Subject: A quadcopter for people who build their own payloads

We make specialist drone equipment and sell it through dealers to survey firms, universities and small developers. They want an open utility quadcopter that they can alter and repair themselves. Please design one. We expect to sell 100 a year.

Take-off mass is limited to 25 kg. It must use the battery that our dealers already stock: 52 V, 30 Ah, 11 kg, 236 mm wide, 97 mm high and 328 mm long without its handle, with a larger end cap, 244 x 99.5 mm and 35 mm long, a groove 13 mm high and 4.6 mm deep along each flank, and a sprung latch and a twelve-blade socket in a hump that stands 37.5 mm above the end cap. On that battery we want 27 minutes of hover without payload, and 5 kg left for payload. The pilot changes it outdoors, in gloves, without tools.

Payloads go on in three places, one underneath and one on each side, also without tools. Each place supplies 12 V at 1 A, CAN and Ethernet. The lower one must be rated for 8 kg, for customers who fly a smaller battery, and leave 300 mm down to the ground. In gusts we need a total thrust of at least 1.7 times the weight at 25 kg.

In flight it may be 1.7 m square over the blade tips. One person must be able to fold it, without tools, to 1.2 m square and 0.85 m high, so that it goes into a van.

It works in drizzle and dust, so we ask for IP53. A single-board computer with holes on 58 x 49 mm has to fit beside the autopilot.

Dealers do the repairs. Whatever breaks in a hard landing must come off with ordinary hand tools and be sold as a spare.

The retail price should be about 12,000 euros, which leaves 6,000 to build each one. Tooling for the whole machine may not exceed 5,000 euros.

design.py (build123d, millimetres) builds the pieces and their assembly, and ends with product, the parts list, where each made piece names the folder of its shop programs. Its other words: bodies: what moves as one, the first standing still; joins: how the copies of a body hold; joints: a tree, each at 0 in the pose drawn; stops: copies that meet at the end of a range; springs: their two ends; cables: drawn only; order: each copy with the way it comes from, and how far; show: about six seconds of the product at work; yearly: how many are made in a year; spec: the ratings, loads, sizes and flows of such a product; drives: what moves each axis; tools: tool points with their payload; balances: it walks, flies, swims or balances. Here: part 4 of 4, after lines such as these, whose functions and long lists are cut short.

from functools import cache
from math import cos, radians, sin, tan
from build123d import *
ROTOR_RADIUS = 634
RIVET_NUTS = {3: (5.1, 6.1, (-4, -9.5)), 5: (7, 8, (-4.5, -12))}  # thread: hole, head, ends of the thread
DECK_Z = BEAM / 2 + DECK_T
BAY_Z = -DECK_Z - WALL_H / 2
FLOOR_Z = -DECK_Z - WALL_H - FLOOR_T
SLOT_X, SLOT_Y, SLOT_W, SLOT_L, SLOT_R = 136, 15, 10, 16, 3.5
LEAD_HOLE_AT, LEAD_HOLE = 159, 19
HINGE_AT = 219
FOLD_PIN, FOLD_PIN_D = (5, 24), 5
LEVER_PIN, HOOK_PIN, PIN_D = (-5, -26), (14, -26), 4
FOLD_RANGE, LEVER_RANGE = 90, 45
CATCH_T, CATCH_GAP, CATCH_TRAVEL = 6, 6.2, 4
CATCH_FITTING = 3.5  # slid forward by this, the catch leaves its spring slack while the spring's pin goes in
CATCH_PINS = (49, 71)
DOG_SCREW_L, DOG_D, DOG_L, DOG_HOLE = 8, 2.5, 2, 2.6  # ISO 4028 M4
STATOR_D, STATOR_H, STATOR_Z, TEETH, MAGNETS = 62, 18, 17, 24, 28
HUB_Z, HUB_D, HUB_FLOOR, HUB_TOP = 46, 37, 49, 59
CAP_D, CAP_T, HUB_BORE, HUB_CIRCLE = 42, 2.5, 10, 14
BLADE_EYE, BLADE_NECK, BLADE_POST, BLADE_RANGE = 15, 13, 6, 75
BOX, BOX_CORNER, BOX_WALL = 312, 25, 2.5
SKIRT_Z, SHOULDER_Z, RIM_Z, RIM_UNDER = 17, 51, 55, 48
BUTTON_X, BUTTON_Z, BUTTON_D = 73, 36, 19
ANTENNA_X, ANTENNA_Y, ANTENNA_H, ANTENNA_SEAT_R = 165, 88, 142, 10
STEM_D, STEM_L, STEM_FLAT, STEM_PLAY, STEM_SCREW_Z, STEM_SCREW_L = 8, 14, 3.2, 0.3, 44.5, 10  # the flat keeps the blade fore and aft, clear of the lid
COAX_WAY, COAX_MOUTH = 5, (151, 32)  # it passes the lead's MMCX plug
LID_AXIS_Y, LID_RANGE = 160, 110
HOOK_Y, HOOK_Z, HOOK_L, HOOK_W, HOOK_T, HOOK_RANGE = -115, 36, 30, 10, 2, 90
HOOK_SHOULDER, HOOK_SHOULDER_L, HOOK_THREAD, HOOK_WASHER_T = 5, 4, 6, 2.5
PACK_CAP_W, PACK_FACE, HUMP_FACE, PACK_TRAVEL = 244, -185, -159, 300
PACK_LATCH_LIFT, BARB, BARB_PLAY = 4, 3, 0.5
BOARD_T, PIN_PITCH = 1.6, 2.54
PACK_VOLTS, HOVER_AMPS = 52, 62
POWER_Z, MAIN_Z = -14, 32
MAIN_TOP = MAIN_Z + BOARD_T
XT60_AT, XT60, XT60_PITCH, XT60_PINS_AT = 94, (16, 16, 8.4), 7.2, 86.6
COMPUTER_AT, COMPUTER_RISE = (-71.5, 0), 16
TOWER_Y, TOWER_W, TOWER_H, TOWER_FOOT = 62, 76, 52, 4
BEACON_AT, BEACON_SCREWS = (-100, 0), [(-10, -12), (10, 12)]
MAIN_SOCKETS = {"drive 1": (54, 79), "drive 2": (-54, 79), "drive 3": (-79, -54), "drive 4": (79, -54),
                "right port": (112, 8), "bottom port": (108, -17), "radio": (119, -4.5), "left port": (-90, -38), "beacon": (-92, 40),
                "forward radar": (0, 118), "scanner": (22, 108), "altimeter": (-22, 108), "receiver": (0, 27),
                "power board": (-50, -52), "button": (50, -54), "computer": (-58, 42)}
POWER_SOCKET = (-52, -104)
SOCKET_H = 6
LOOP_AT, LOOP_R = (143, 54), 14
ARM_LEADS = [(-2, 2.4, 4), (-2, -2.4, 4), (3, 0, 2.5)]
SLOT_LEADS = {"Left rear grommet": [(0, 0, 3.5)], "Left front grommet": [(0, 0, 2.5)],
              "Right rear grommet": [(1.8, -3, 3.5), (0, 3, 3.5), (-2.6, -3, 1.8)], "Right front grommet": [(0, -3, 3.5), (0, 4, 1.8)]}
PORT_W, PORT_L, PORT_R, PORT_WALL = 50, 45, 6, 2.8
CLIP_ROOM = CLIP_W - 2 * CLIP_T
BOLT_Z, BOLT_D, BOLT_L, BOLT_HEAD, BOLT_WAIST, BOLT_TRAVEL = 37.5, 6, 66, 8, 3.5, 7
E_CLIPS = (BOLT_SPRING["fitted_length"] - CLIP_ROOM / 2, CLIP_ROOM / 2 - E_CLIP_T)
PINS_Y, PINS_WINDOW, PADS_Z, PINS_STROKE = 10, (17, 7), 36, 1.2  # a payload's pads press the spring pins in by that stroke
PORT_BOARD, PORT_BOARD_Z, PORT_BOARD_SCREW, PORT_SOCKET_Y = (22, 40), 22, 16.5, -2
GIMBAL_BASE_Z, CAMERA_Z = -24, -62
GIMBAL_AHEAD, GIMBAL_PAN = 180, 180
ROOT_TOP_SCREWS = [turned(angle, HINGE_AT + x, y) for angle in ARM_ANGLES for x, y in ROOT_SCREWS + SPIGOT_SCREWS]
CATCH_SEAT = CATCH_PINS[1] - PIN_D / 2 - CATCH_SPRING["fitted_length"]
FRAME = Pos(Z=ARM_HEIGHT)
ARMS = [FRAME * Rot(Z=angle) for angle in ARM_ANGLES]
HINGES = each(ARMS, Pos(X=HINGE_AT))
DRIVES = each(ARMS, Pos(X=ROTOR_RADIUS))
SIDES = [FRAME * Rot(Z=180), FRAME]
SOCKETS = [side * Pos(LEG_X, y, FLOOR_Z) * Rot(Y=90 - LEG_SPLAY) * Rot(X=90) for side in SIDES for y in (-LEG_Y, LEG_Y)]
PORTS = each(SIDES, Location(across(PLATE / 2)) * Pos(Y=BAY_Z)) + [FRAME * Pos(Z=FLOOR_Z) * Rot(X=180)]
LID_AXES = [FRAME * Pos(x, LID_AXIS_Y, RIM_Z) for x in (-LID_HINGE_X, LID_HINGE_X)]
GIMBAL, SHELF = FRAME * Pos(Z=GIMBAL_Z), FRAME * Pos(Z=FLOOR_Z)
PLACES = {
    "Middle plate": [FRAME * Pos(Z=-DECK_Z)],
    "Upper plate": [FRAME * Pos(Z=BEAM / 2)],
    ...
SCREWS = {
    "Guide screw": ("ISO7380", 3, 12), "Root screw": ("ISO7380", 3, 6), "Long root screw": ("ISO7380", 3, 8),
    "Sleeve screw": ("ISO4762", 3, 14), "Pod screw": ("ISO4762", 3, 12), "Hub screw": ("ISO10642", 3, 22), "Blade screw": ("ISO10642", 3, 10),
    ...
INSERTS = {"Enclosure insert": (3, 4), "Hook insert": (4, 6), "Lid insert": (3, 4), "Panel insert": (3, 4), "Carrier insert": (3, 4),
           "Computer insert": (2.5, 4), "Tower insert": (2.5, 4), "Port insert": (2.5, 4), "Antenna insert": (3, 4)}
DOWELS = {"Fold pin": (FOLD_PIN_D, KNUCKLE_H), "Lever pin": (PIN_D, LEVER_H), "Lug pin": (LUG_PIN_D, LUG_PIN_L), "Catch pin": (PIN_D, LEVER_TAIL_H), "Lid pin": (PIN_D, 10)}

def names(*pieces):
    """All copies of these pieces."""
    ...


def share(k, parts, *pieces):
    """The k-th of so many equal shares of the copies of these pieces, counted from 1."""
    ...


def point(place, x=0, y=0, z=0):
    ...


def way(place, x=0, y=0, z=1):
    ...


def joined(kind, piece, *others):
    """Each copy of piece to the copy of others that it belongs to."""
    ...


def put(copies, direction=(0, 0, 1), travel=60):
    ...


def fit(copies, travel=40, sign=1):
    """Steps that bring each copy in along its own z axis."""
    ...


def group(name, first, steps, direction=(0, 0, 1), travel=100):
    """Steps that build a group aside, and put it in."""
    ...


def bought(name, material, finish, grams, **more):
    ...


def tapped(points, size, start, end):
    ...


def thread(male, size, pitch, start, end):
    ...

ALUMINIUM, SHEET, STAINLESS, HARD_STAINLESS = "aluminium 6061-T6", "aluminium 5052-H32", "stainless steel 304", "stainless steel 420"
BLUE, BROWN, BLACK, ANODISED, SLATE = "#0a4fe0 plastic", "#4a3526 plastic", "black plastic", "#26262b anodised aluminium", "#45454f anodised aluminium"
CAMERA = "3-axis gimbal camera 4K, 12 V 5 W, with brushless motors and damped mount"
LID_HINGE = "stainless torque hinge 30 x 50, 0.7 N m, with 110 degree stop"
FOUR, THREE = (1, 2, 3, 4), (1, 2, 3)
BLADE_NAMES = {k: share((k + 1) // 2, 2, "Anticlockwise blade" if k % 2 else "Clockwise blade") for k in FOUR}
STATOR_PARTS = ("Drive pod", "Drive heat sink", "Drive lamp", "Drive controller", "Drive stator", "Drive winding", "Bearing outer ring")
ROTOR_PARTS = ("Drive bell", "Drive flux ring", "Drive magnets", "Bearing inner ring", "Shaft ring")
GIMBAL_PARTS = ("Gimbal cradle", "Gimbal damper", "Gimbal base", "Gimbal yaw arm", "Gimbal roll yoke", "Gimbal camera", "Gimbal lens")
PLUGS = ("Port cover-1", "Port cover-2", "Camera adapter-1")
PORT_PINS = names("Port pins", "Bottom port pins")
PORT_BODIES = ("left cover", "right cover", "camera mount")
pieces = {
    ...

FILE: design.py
    "Gimbal lens": bought(CAMERA, "glass", "#101018 plastic", 1.5),
    "Lower leaf": bought(LID_HINGE, "stainless steel", "stainless steel", 17),
    "Upper leaf": bought(LID_HINGE, "stainless steel", "stainless steel", 12),
    "Lid seal": bought("soft silicone foam strip 4 x 4, joined to a ring", "foam", "black rubber", 5),
    "Deck seal": bought("soft silicone foam strip 3 x 3, joined to a ring", "foam", "black rubber", 3),
    "Tray seal": bought("soft silicone foam strip 3 x 3", "foam", "black rubber", 1),
    "Lead grommet": bought("split membrane grommet for a 19 mm hole", "rubber EPDM", "black rubber", 1),
    **{name: bought("split oval membrane grommet 16 x 10 for a 1 mm wall", "rubber EPDM", "black rubber", 0.4) for name in SLOT_LEADS},
    "Middle slot grommet": bought("oval grommet 16 x 10 for a 3 mm wall", "rubber EPDM", "black rubber", 0.4),
    "Floor slot grommet": bought("oval grommet 16 x 10 for a 6 mm wall", "rubber EPDM", "black rubber", 0.5),
    "Wall grommet": bought("grommet for a 12 mm hole", "rubber EPDM", "black rubber", 0.6),
    "Nose grommet": bought("blind grommet for a 14 mm hole", "rubber EPDM", "black rubber", 1),
    "Carrier damper": bought("damping grommet for a 7 mm hole in a 3 mm wall, 30 Shore A", "silicone", "black rubber", 0.4),
    "Carrier bush": bought("flanged spacer 4.2 x 3.2 x 7", "stainless steel", "stainless steel", 0.5),
    "Power damper": bought("damping grommet for a 7 mm hole in a 1.6 mm wall, 30 Shore A", "silicone", "black rubber", 0.3),
    "Power bush": bought("flanged spacer 4.2 x 3.2 x 4.6", "stainless steel", "stainless steel", 0.4),
    "Fold spring": bought("disc spring DIN 2093 A 10 x 5.2 x 0.5, two nested", "stainless steel", "stainless steel", 0.5),
    "Dog screw": bought("set screw with dog point ISO 4028 M4 x 8, with thread-locking patch", "stainless steel", "blackened steel", 0.5,
                        threads=thread(True, 4, 0.7, DOG_SCREW_L - DOG_L, 0)),
    "Hook pin screw": bought("flanged button screw ISO 7380-2 M3 x 6, with thread-locking patch", "stainless steel", "blackened steel", 0.7, threads=thread(True, 3, 0.5, 0, -6)),
    "Bus washer": bought("conical spring washer DIN 6796 5", "stainless steel", "stainless steel", 0.7),
    "Friction washer": bought("rubber washer 9 x 5 x 2.5", "rubber EPDM", "black rubber", 0.1),
    "Hook screw": bought("shoulder screw 5 x 4, M4, with thread-locking patch", "stainless steel", "stainless steel", 2.5, threads=thread(True, 4, 0.7, 0, -HOOK_THREAD)),
    "Pilot spacer": bought("nylon spacer 6 x 3.2 x 11", "PA6", BLACK, 0.3),
    "Computer spacer": bought("nylon spacer 5 x 2.7 x 16", "PA6", BLACK, 0.3),
    "Wall nut": bought("blind rivet nut M3 with flush head", "stainless steel", "stainless steel", 0.8, set=True, threads=tapped([(0, 0)], 3, *RIVET_NUTS[3][2])),
    "Floor nut": bought("blind rivet nut M5 with flush head", "stainless steel", "stainless steel", 1.8, set=True, threads=tapped([(0, 0)], 5, *RIVET_NUTS[5][2])),
    "Deck nut": {"bought": "CLINCH M3"},
    "Tray nut": {"bought": "CLINCH M3"},
    "Tee nut": {"bought": "ISO10511 M3"},
    "Bolt clip": {"bought": "DIN6799 4"},
    **{name: {"bought": f"{standard} M{size}x{length}"} for name, (standard, size, length) in SCREWS.items()},
    **{name: {"bought": f"INSERT M{size}x{length}"} for name, (size, length) in INSERTS.items()},
    **{name: bought(f"hardened and ground dowel pin ISO 8734 {size} m6 x {length}", HARD_STAINLESS, "stainless steel", round(size * size * length / 165, 1))
       for name, (size, length) in DOWELS.items()},
    "Beam nut": bought("blind rivet nut M3 with flush head, for a 1 mm wall", "stainless steel", "stainless steel", 0.8, set=True, threads=tapped([(0, 0)], 3, *RIVET_NUTS[3][2])),
}

bodies = {"frame": []}
joints, stops, springs = [], [], []


def joint(name, kind, parent, body, copies, place, at, axis, span=None, ends=(), **more):
    """A body, the joint that it moves on, and the pairs of copies that meet at the ends of its range."""
    bodies[body] = copies
    joints.append({"name": name, "type": kind, "on": parent, "moves": body, "at": point(place, *at), "axis": way(place, *axis),
                   **({"range": list(span)} if span else {}), **more})
    stops.extend({"joint": name, "at": value, "between": pair} for value, pair in zip(span or (), ends) if pair)


for k, hinge, drive in zip(FOUR, HINGES, DRIVES):
    root, sleeve, lever, catch, hook, lug = share(k, 4, "Hinge root", "Hinge sleeve", "Latch lever", "Latch catch", "Hook pin", "Lug pin")
    stop_pin = share(k, 4, "Catch pin")[0]
    joint(f"latch {k}", "hinge", "frame", f"lever {k}", share(k, 4, "Latch lever", "Lever pin", "Hook pin", "Hook pin screw", "Catch pin", "Catch spring"),
          hinge, LEVER_PIN, (0, 0, -1), (0, LEVER_RANGE), ([lever, sleeve], [lever, root]), after={f"catch {k}": CATCH_TRAVEL}, holds_by=[catch, sleeve])
    joint(f"catch {k}", "slide", f"lever {k}", f"catch bolt {k}", [catch], hinge, (CATCH_PINS[0], HOOK_PIN[1]), (1, 0, 0), (0, CATCH_TRAVEL), [[catch, stop_pin]] * 2)
    springs.append({"copy": f"Catch spring-{k}", "from": [f"lever {k}", point(hinge, CATCH_PINS[1] - PIN_D / 2, HOOK_PIN[1])],
                    "to": [f"catch bolt {k}", point(hinge, CATCH_SEAT, HOOK_PIN[1])]})
    joint(f"fold {k}", "hinge", "frame", f"arm {k}", share(k, 4, "Hinge sleeve", "Fold pin", "Fold spring", "Lug pin", "Dog screw", "Sleeve screw", "Arm tube", "Pod screw", *STATOR_PARTS),
          hinge, FOLD_PIN, (0, 0, 1), (0, FOLD_RANGE), [[sleeve, root]] * 2, after={f"catch {k}": CATCH_TRAVEL, f"latch {k}": LEVER_RANGE}, holds_by=[hook, lug])
    joint(f"rotor {k}", "hinge", f"arm {k}", f"propeller {k}", share(k, 4, *ROTOR_PARTS, "Propeller hub", "Propeller cap", "Hub screw", "Blade screw"),
          drive, (0, 0, STATOR_Z), (0, 0, 1 if k % 2 else -1))
    for letter, side, blade in zip("ab", (1, -1), BLADE_NAMES[k]):
        joint(f"blade pivot {k}{letter}", "hinge", f"propeller {k}", f"blade {k}{letter}", [blade], drive, (0, side * HUB_CIRCLE, HUB_FLOOR), (0, 0, 1),
              (-BLADE_RANGE, BLADE_RANGE), [[blade, f"Propeller hub-{k}"]] * 2, holds_by=[blade, f"Propeller cap-{k}"])

for k, port in zip(THREE, PORTS):
    bolt, clip = share(k, 3, "Port bolt", "Port clip")
    carried = names("Port pads", "Cradle screw", *GIMBAL_PARTS[:3]) if k == 3 else []
    joint(f"release {k}", "slide", "frame", f"bolt {k}", share(k, 3, "Port bolt", "Bolt clip"), port, (0, 0, BOLT_Z), (-1, 0, 0), (0, BOLT_TRAVEL),
          ([share(k, 3, "Bolt clip")[1], clip], [bolt, clip]))
    springs.append({"copy": f"Bolt spring-{k}", "from": ["frame", point(port, -CLIP_ROOM / 2, 0, BOLT_Z)], "to": [f"bolt {k}", point(port, E_CLIPS[0], 0, BOLT_Z)]})
    joint(f"port {k}", "slide", "frame", PORT_BODIES[k - 1], [PLUGS[k - 1]] + carried, port, (0, 0, PORT_L), (0, 0, 1), (0, 20), ([PLUGS[k - 1], clip],),
          after={f"release {k}": BOLT_TRAVEL}, comes_out=True, holds_by=[PLUGS[k - 1], bolt])

joint("gimbal yaw", "hinge", "camera mount", "yaw arm", names("Gimbal yaw arm"), GIMBAL, (0, 0, GIMBAL_BASE_Z), (0, 0, 1), (GIMBAL_AHEAD - GIMBAL_PAN, GIMBAL_AHEAD + GIMBAL_PAN))
joint("gimbal roll", "hinge", "yaw arm", "roll yoke", names("Gimbal roll yoke"), GIMBAL, (0, 31, CAMERA_Z), (0, 1, 0), (-85, 85))
joint("gimbal pitch", "hinge", "roll yoke", "camera", names("Gimbal camera", "Gimbal lens"), GIMBAL, (0, 0, CAMERA_Z), (1, 0, 0), (-90, 90))
for k in (1, 2):
    joint(f"hook {k}", "hinge", "frame", f"lid hook {k}", [f"Lid hook-{k}"], PLACES["Lid hook"][k - 1], (0, 0, HOOK_T / 2), (0, 0, 1), (0, HOOK_RANGE),
          ([f"Lid hook-{k}", f"Lid pin-{k}"], [f"Lid hook-{k}", "Enclosure-1"]), holds_by=[f"Friction washer-{k}", f"Lid hook-{k}"])
joint("lid hinge", "hinge", "frame", "lid", names("Lid", "Lid insert", "Lid pin", "Upper leaf", "Upper leaf screw"), LID_AXES[0], (0, 0, 0), (-1, 0, 0), (0, LID_RANGE),
      (["Lid-1", "Enclosure-1"], ["Upper leaf-1", "Lower leaf-1"]), after={"hook 1": HOOK_RANGE, "hook 2": HOOK_RANGE}, holds_by=["Upper leaf-1", "Lower leaf-1"])
joint("battery slide", "slide", "frame", "battery", ["Battery-1"], FRAME, (0, 0, BAY_Z), (0, -1, 0), (0, PACK_TRAVEL), (["Battery-1", "Battery wall-1"],),
      after={"battery release": PACK_LATCH_LIFT}, comes_out=True, holds_by=["Battery latch-1", "Strike-1"])
joint("battery release", "slide", "battery", "battery latch", ["Battery latch-1"], FRAME, (0, PACK_FACE + 9, 0), (0, 0, 1), (0, PACK_LATCH_LIFT),
      [["Battery latch-1", "Battery-1"]] * 2)

# Every screw that goes into metal without a lock nut, patch or spring washer takes medium thread-locker, which has no join of its own
joins = (joined("press", "Deck nut", "Upper plate") + joined("press", "Tray nut", "Middle plate")
         # rivet nuts are pulled from one side, not peened; the long beam takes twice as many as a short one
         + joined("stake", "Beam nut", "Long beam", "Long beam", "Short beam")
         + joined("stake", "Floor nut", "Battery wall") + joined("stake", "Wall nut", "Battery wall")
         + joined("press", "Fold pin", "Hinge sleeve") + joined("press", "Lever pin", "Latch lever")
         + joined("press", "Lug pin", "Hinge sleeve") + joined("press", "Catch pin", "Latch lever")
         + joined("clamp", "Hinge sleeve", "Arm tube") + joined("clamp", "Drive pod", "Arm tube")
         + joined("clamp", "Leg socket", "Leg tube") + joined("clamp", "Tee", "Leg tube") + joined("clamp", "Tee", "Skid tube")
         + joined("press", "Cushion", "Skid tube")  # the foam is stretched over the tube
         # the inserts are knurled and melted in
         + joined("press", "Enclosure insert", "Enclosure") + joined("press", "Hook insert", "Enclosure") + joined("press", "Lid insert", "Lid")
         + joined("press", "Panel insert", "Rear panel") + joined("press", "Carrier insert", "Carrier") + joined("press", "Computer insert", "Carrier")
         + joined("press", "Tower insert", "Tower") + joined("press", "Port insert", "Port spacer", "Bottom port spacer")
         + joined("press", "Antenna insert", "Enclosure")
         + joined("glue", "Lid seal", "Enclosure") + joined("glue", "Deck seal", "Enclosure") + joined("glue", "Lid pin", "Lid")
         + joined("glue", "Plug boot", "Rear panel") + joined("glue", "Port pads", "Camera adapter")
         + joined("glue", "Port gasket", "Port clip") + joined("glue", "Tray seal", "Power tray")
         + joined("solder", "Battery plug", "Power board") + joined("solder", "Main fuse", "Power board") + joined("solder", "Terminal", "Power board", "Main board")
         + joined("solder", "Drive socket", "Main board") + joined("solder", "Ethernet switch", "Main board") + joined("solder", "Backup receiver", "Main board")
         + joined("solder", "Stack socket", "Main board") + joined("solder", "Stack header", "Pilot board")
         + [[pins, board, "solder"] for pins, board in zip(PORT_PINS, names("Port board"))]
         # the propulsion unit comes bonded, potted and screwed together by its maker
         + joined("glue", "Drive stator", "Drive pod") + joined("glue", "Drive lamp", "Drive pod")
         + joined("glue", "Drive magnets", "Drive flux ring") + joined("glue", "Drive flux ring", "Drive bell")
         + joined("glue", "Drive controller", "Drive heat sink") + joined("glue", "Drive heat sink", "Drive pod")
         + joined("press", "Bearing outer ring", "Drive pod") + joined("press", "Bearing inner ring", "Drive bell")
         + joined("press", "Drive plug", "Drive socket")  # its sprung contacts hold it, and it pulls out by hand
         + joined("snap", "Bolt clip", "Port bolt"))

ABOVE, BELOW, REAR = (0, 0, 1), (0, 0, -1), (0, -1, 0)


def with_nuts(tubes, direction):
    """Steps that set the rivet nuts of each tube, and put it in."""
    return [step for tube in tubes
            for step in group(tube.lower().replace("-", " "), [tube], fit([nut for nut, host, _ in joins if host == tube]), direction)]


order = [{"put": ["Middle plate-1"]}] + fit(names("Tray nut"))
order += with_nuts(names("Long beam", "Short beam"), ABOVE) + fit(names("Middle deck screw"))
order += with_nuts(names("Battery wall"), BELOW) + fit(names("Wall screw", "Middle slot grommet", "Wall grommet"))
order += [step for root, hinge in zip(names("Hinge root"), HINGES) for step in put([root], way(hinge, 1, 0, 0), 80)]
order += fit(names("Root screw")[len(ROOT_TOP_SCREWS):]) + fit(names("Long root screw"), 120)
order += group("upper deck", ["Upper plate-1"], fit(names("Deck nut", "Lead grommet", *SLOT_LEADS)))
order += fit(names("Upper deck screw")) + fit(names("Root screw")[:len(ROOT_TOP_SCREWS)]) + fit(names("Battery guide")) + fit(names("Guide screw"))
# What lies between the decks goes in, and comes out again, with the frame screwed shut
order += [{"put": [module], "path": [[0, 0, 2], [80 * side, 0, 0]]} for module, side in (("Radio-1", 1), ("Beacon-1", -1))] + fit(names("Module screw"))
order += group("power tray", ["Power tray-1"], put(["Tray seal-1"]), REAR)
steps = put(["Battery plug-1", "Main fuse-1"] + share(1, 2, "Terminal")) + fit(names("Plug screw")) + fit(names("Power damper")) + fit(names("Power bush"))
order += [{"group": "power board", "steps": [{"put": ["Power board-1"]}] + steps},
          {"put": ["@power board"], "path": [[0, 0, 2], [0, -80, 0]]}] + fit(names("Power board screw"), 50)
order += group("rear panel", ["Rear panel-1"], fit(names("Panel insert")) + fit(names("Strike", "Plug boot")) + fit(names("Strike screw")), REAR) + fit(names("Panel screw"))
# The floor is screwed on: it comes off again for the screws of leg sockets, hinge roots and middle deck
order += group("floor", ["Lower plate-1"], put(names("Leg socket"), BELOW) + fit(names("Socket screw")), BELOW) + fit(names("Floor screw", "Floor slot grommet"))
for k, side in zip((1, 2), SIDES):
    tees = share(k, 2, "Tee")
    steps = [step for tee, end in zip(tees, (-1, 1)) for step in put([tee], way(side, 0, end, 0), 200)]
    steps += fit(share(k, 2, "Leg tube"), 60, -1) + fit(share(k, 2, "Tee screw")) + fit(share(k, 2, "Tee nut"), 10) + fit(share(k, 2, "Cushion"), 80)
    order += group(f"landing gear {k}", [f"Skid tube-{k}"], steps, way(SOCKETS[2 * k - 1], 1, 0, 0))
order += fit(names("Leg screw"))
for k, port in zip(THREE, PORTS):
    out = way(port)
    steps = fit(share(k, 3, "Port insert")) + group(f"port board {k}", [f"Port board-{k}"], fit([PORT_PINS[k - 1]]), out, 40) + fit(share(k, 3, "Port board screw"))
    steps += fit([f"Port clip-{k}"]) + put([f"Bolt spring-{k}"], out, 30) + fit([f"Port bolt-{k}"], 70) + put(share(k, 3, "Bolt clip"), out, 30) + fit([f"Port gasket-{k}"])
    order += group(f"port {k}", [names("Port spacer", "Bottom port spacer")[k - 1]], steps, out) + fit(names("Port screw", "Bottom port screw")[4 * k - 4:4 * k], 60)
order += group("carrier", ["Carrier-1"], fit(names("Carrier insert", "Computer insert", "Carrier damper")) + fit(names("Carrier bush"))) + fit(names("Carrier screw"))
order += group("main board", ["Main board-1"], put(names("Drive socket", "Ethernet switch", "Backup receiver", "Stack socket") + share(2, 2, "Terminal")))
order += fit(names("Main board screw")) + put(names("Bus bar")) + fit(names("Bus washer"), 70) + fit(names("Bus screw"), 70) + put(names("Bus divider")) + fit(names("Divider screw"))
order += put(names("Pilot spacer", "Computer spacer"))
order += group("autopilot", ["Pilot board-1"], put(["Stack header-1"], BELOW) + put(["Autopilot-1"]) + fit(names("Autopilot screw")))
order += fit(names("Pilot board screw")) + put(names("Computer")) + fit(names("Computer screw"))
order += group("tower", ["Tower-1"], fit(names("Tower insert")) + put(names("RTK receiver")) + fit(names("Receiver screw"))) + fit(names("Tower screw"), 70)
for k, hinge in zip(FOUR, HINGES):
    outward, aside = way(hinge, 1, 0, 0), way(hinge, 0, -1, 0)
    order += fit([f"Fold spring-{k}"]) + group(f"sleeve {k}", [f"Hinge sleeve-{k}"], fit([f"Lug pin-{k}"]), outward, 60) + fit([f"Fold pin-{k}"])
    stop_pin, spring_pin = share(k, 4, "Catch pin")
    slack = {name: [-CATCH_FITTING * v for v in outward] for name in share(k, 4, "Latch catch", "Catch spring")}
    steps = group(f"catch {k}", [f"Latch catch-{k}"], put([f"Catch spring-{k}"], ABOVE, 10), way(hinge, 0, 1, 0), 20)
    steps += [{**fit([spring_pin])[0], "aside": slack}] + fit([stop_pin, f"Hook pin-{k}"]) + fit([f"Hook pin screw-{k}"])
    order += [{"group": f"lever {k}", "steps": [{"put": [f"Latch lever-{k}"]}] + steps},
              {"put": [f"@lever {k}"], "path": [[CATCH_TRAVEL * v for v in outward], [40 * v for v in aside]]}] + fit([f"Lever pin-{k}"])
    sleeve_dog, pod_dog = share(k, 4, "Dog screw")
    order += put([f"Arm tube-{k}"], outward) + fit([sleeve_dog]) + fit(share(k, 4, "Sleeve screw"))
    order += put(share(k, 4, *STATOR_PARTS, *ROTOR_PARTS), outward) + fit([pod_dog]) + fit(share(k, 4, "Pod screw")) + put([f"Drive plug-{k}"], outward, 10)
steps = fit(names("Enclosure insert", "Hook insert", "Antenna insert", "Nose grommet")) + put(names("Lid seal")) + put(names("Deck seal"), BELOW) + fit(names("Power button")) + fit(names("Button nut"))
steps += fit(names("Antenna O-ring")) + fit(names("Antenna")) + fit(names("Antenna screw"))
order += group("enclosure", ["Enclosure-1"], steps) + fit(names("Enclosure screw"))
steps = fit(names("Lid insert", "Lid pin")) + put(names("Upper leaf", "Lower leaf"), (0, 1, 0)) + fit(names("Upper leaf screw"))
order += group("lid", ["Lid-1"], steps) + fit(names("Lower leaf screw"))
order += put(["Lid hook-1"], (-1, 0, 0), 10) + put(["Lid hook-2"], (1, 0, 0), 10) + fit(names("Friction washer"), 10) + fit(names("Hook screw"), 15)
pressed = {name: [BOLT_TRAVEL * v for v in way(port, -1, 0, 0)] for k, port in zip(THREE, PORTS) for name in share(k, 3, "Port bolt", "Bolt clip")}
order += [{**step, "aside": pressed} for step in fit(names("Port cover"))]
steps = fit(names("Port pads")) + put(names(*GIMBAL_PARTS), BELOW) + fit(names("Cradle screw"))
order += group("camera", ["Camera adapter-1"], steps, BELOW, 30)
order[-1]["aside"] = pressed
# The sprung latch rides up over the strike by itself as the pack slides home
order += [{**put(names("Battery", "Battery latch"), REAR, 340)[0], "aside": {"Battery latch-1": [0, 0, PACK_LATCH_LIFT]}}]
for k in FOUR:
    order += put(share(k, 4, "Propeller hub", "Propeller cap") + BLADE_NAMES[k]) + fit(share(k, 4, "Blade screw", "Hub screw"))


def lead(size, colour, *stations):
    """A cable through stations (body, place, point, direction)."""
    return {"d": size, "finish": colour, "through": [[body, point(place, *at), way(place, *heading)] for body, place, at, heading in stations]}


def fixed(at, heading, place=FRAME):
    return "frame", place, at, heading


def from_socket(name):
    return fixed((*MAIN_SOCKETS[name], MAIN_TOP + SOCKET_H), ABOVE)


def into_socket(name):
    return fixed((*MAIN_SOCKETS[name], MAIN_TOP + SOCKET_H), BELOW)


def down_the_arm(k, x, y, z):
    """From the grommet through hinge and tube to the controller; x is the lead's place in the grommet, y and z in the tube."""
    arm, outward = ARMS[k - 1], (1, 0, 0)
    return [fixed((LEAD_HOLE_AT + x, y, DECK_Z + 1), BELOW, arm), fixed((LEAD_HOLE_AT + x + 20, y, z), outward, arm),
            fixed((HINGE_AT - 18, y, z), outward, arm), (f"arm {k}", arm, (HINGE_AT + 24, y, z), outward),
            (f"arm {k}", arm, (ROTOR_RADIUS - 75, y, z), outward), (f"arm {k}", arm, (ROTOR_RADIUS - 28, 2 * y, 1.6), outward)]


def slack_loop(arm, y, radius):
    """An arch in the cockpit; it pays out the 35 mm that a folding arm draws."""
    x, z = LOOP_AT
    return [fixed((x + along * radius, y, z + up * radius), heading, arm) for along, up, heading in ((-1, 0, ABOVE), (0, 1, (1, 0, 0)), (1, 0, BELOW))]


def down_the_wall(side, x, y):
    """Through the slots of both decks into a battery wall."""
    return [fixed((side * x, y, DECK_Z + 12), BELOW), fixed((side * x, y, -DECK_Z - 8), BELOW)]


def to_antenna(side):
    """Across the cockpit and up the bracket into the stem."""
    y, (x, z), foot = side * ANTENNA_Y, COAX_MOUTH, RIM_Z - STEM_L
    slope = (ANTENNA_X - x, 0, foot - z)
    return [fixed((134, side * 66, 36), (0, side, -0.3)), fixed((x, y, z), slope), fixed((ANTENNA_X - 1, y, foot - 0.6), slope)]


# Supply rails
#   Pack, 52 V, 62 A in hover and 220 A peak: battery plug (250 A), main fuse (225 A), shunt and transistor switch on the power board,
#     then terminals and bus bars (250 A).
#   The switch latches itself. The power button's one contact sets it, and its other contact cuts the drives and everything else;
#     an open or chattering lead changes nothing. It closes half a second after the pre-charge has begun, and never on a shorted bus; the converters start after that.
#   Bus, 52 V: planes of the main board, XT60 sockets, two 12 AWG leads to each speed controller (16 A in hover, 55 A peak).
#   Payload 12 V, 3.35 A, from its own converter: the three ports, 1.1 A each (the gimbal's motors and angle sensors among them).
#   Flight 12 V, 2.5 A, from a second: the radio and both radars, each behind its fuse, and the autopilot's own 5 V regulator.
#   5 V, 6 A, from a third: Ethernet switch and backup receiver; computer, RTK receiver, scanner and beacon, each behind its fuse.
#   The autopilot draws through two ideal diodes, from its own regulator and from the 5 V rail, and runs on either.
#   The radars and the scanner are extras; rails and sockets are there for them.
# Signals
#   CAN and PWM to each speed controller; CAN and Ethernet to each port; Ethernet (video) and serial (telemetry) to the radio;
#     CAN to radars, RTK receiver and beacon; serial to the scanner.
#   The rotors have no brakes and no encoders. A lead from the power board brings voltage and current, and carries the button's three wires.
RED, JACKET = "red rubber", "black rubber"
PORT_SOCKET = (0, PORT_SOCKET_Y, PORT_BOARD_Z - SOCKET_H)
cables = []
for k, arm in zip(FOUR, ARMS):
    for colour, side, (x, y, size) in zip((RED, JACKET), (1, -1), ARM_LEADS):
        cables.append(lead(size, colour, fixed((XT60_AT + 20, XT60_PITCH / 2 * side, MAIN_TOP + XT60[2] / 2), (1, 0, 0), arm),
                           *slack_loop(arm, y, LOOP_R), *down_the_arm(k, x, y, -1.5)))
    x, y, size = ARM_LEADS[2]
    cables.append(lead(size, JACKET, from_socket(f"drive {k}"), *slack_loop(arm, y, LOOP_R + 5)[1:], *down_the_arm(k, x, y, 3)))
for name, side, y, port in (("left port", -1, -SLOT_Y, PORTS[0]), ("right port", 1, SLOT_Y - 3, PORTS[1])):
    x_start, y_start = MAIN_SOCKETS[name]
    cables.append(lead(3.5, JACKET, from_socket(name), fixed(((x_start + side * SLOT_X) / 2, (y_start + y) / 2, 59 - 7 * side), (side * SLOT_X - x_start, y - y_start, 0)),
                       *down_the_wall(side, SLOT_X, y), fixed((0, 0, 0), ABOVE, port), fixed(PORT_SOCKET, ABOVE, port)))

cables += [
    lead(3.5, JACKET, from_socket("bottom port"), fixed((123, -18, 54), (1, 0, 0)), *down_the_wall(1, SLOT_X + 1.8, -SLOT_Y - 3), fixed((SLOT_X, -SLOT_Y - 3, FLOOR_Z - 1), BELOW),
         fixed((SLOT_X - 15, -SLOT_Y, FLOOR_Z - 14), (-1, 0.2, 0)), fixed((45, 0, 3), (-1, 0, 0), PORTS[2]), fixed((13, 0, 3), (-1, 0, 0), PORTS[2]), fixed(PORT_SOCKET, ABOVE, PORTS[2])),
    lead(3.5, JACKET, from_socket("radio"), fixed((127, -8, 48), (1, -0.4, 0)), fixed((SLOT_X, -SLOT_Y + 3, DECK_Z + 12), BELOW),
         fixed((SLOT_X, -SLOT_Y + 3, 17), BELOW), fixed((122, -SLOT_Y + 3, -4), BELOW)),
    lead(1.8, JACKET, fixed((122, -24, -4), ABOVE), fixed((SLOT_X - 2.6, -SLOT_Y - 3, 17), ABOVE), fixed((SLOT_X - 2.6, -SLOT_Y - 3, 28), ABOVE),
         *to_antenna(-1)),
    lead(1.8, JACKET, fixed((122, 24, -4), ABOVE), fixed((SLOT_X, SLOT_Y + 4, 17), ABOVE), fixed((SLOT_X, SLOT_Y + 4, 28), ABOVE),
         *to_antenna(1)),
    lead(2.5, JACKET, from_socket("beacon"), fixed((-116, 34, 56), (-1, -0.5, 0)), fixed((-SLOT_X, SLOT_Y, DECK_Z + 12), BELOW),
         fixed((-SLOT_X, SLOT_Y, 8), BELOW), fixed((BEACON_AT[0] - 16, 8, -14), (1, 0, 0))),
    lead(3, JACKET, fixed((0, TOWER_Y - 14, MAIN_TOP + TOWER_H + 5), REAR), fixed((0, MAIN_SOCKETS["receiver"][1], 70), BELOW), into_socket("receiver")),
    lead(2.5, JACKET, fixed((*POWER_SOCKET, POWER_Z + BOARD_T + SOCKET_H), ABOVE), fixed((-38, -101, 7), (1, 0.2, 0)), fixed((-26, -97, DECK_Z), ABOVE),
         fixed((-38, -74, 60), (-0.5, 1, 0)), into_socket("power board")),
    lead(2.5, RED, fixed((BUTTON_X, 22 - BOX / 2, BUTTON_Z), (0, 1, 0)), fixed((60, -92, 54), (-0.3, 1, 0.2)), into_socket("button")),
    lead(3, JACKET, fixed((COMPUTER_AT[0] - 14, 27, MAIN_TOP + COMPUTER_RISE - 4), (0, 1, 0.3)), fixed((-72, 42, 54), (1, 0, 0)), into_socket("computer")),
    lead(1.5, JACKET, ("camera mount", GIMBAL, (0, -PINS_Y, 4), BELOW), ("camera mount", GIMBAL, (0, -PINS_Y, -7), BELOW)),
]


def spin(turns):
    return {f"rotor {k}": 360 * turns for k in FOUR}


def for_arms(name, value):
    return {f"{name} {k}": value for k in FOUR}


product = {
    "name": "Utility quadcopter",
    "yearly": 100,
    "pieces": pieces,
    "bodies": bodies,
    "joins": joins,
    "joints": joints,
    "stops": stops,
    "springs": springs,
    "cables": cables,
    "order": order,
    "balances": True,
    "drives": [*[{"joint": f"rotor {k}", "by": [f"Drive stator-{k}", f"Drive magnets-{k}"], "rated": 1.6, "peak": 3.5, "speed": 36000} for k in FOUR],
               *[{"joint": f"gimbal {axis}", "by": names(stator, rotor), "rated": 0.03, "peak": 0.06, "speed": 180}
                 for axis, stator, rotor in zip(("yaw", "roll", "pitch"), GIMBAL_PARTS[2:], GIMBAL_PARTS[3:])]],
    "tools": [{"on": "Camera adapter-1", "at": point(PORTS[2], z=PORT_L), "payload_kg": 8}],
    "show": [{"move": for_arms("catch", CATCH_TRAVEL), "seconds": 0.2},
             {"move": for_arms("latch", LEVER_RANGE), "seconds": 0.3},
             {"move": for_arms("fold", FOLD_RANGE), "seconds": 0.9},
             {"move": for_arms("fold", 0), "seconds": 0.9},
             {"move": for_arms("latch", 0), "seconds": 0.3},
             {"move": for_arms("catch", 0), "seconds": 0.2},
             {"move": {**spin(2), "gimbal yaw": GIMBAL_AHEAD - 60, "gimbal pitch": 30}, "seconds": 1.2, "steady": True},
             {"move": {**spin(5), "gimbal yaw": GIMBAL_AHEAD + 60, "gimbal pitch": 75, "gimbal roll": 25}, "seconds": 1.4, "steady": True},
             {"move": {**spin(8), "gimbal yaw": 0, "gimbal pitch": 0, "gimbal roll": 0}, "seconds": 1.4, "steady": True}],
    "spec": {"grams": 20900,
             "volts": PACK_VOLTS, "watts": 3200, "ip": 53, "run_hours": 0.45,
             "loads": [{"on": "Drive pod-1", "newtons": 116, "way": [0, 0, 1], "at": point(DRIVES[0])},
                       {"on": "Camera adapter-1", "newtons": 150, "way": [0, 0, -1]}]},  # 8 kg at full thrust, 1.9 g
}
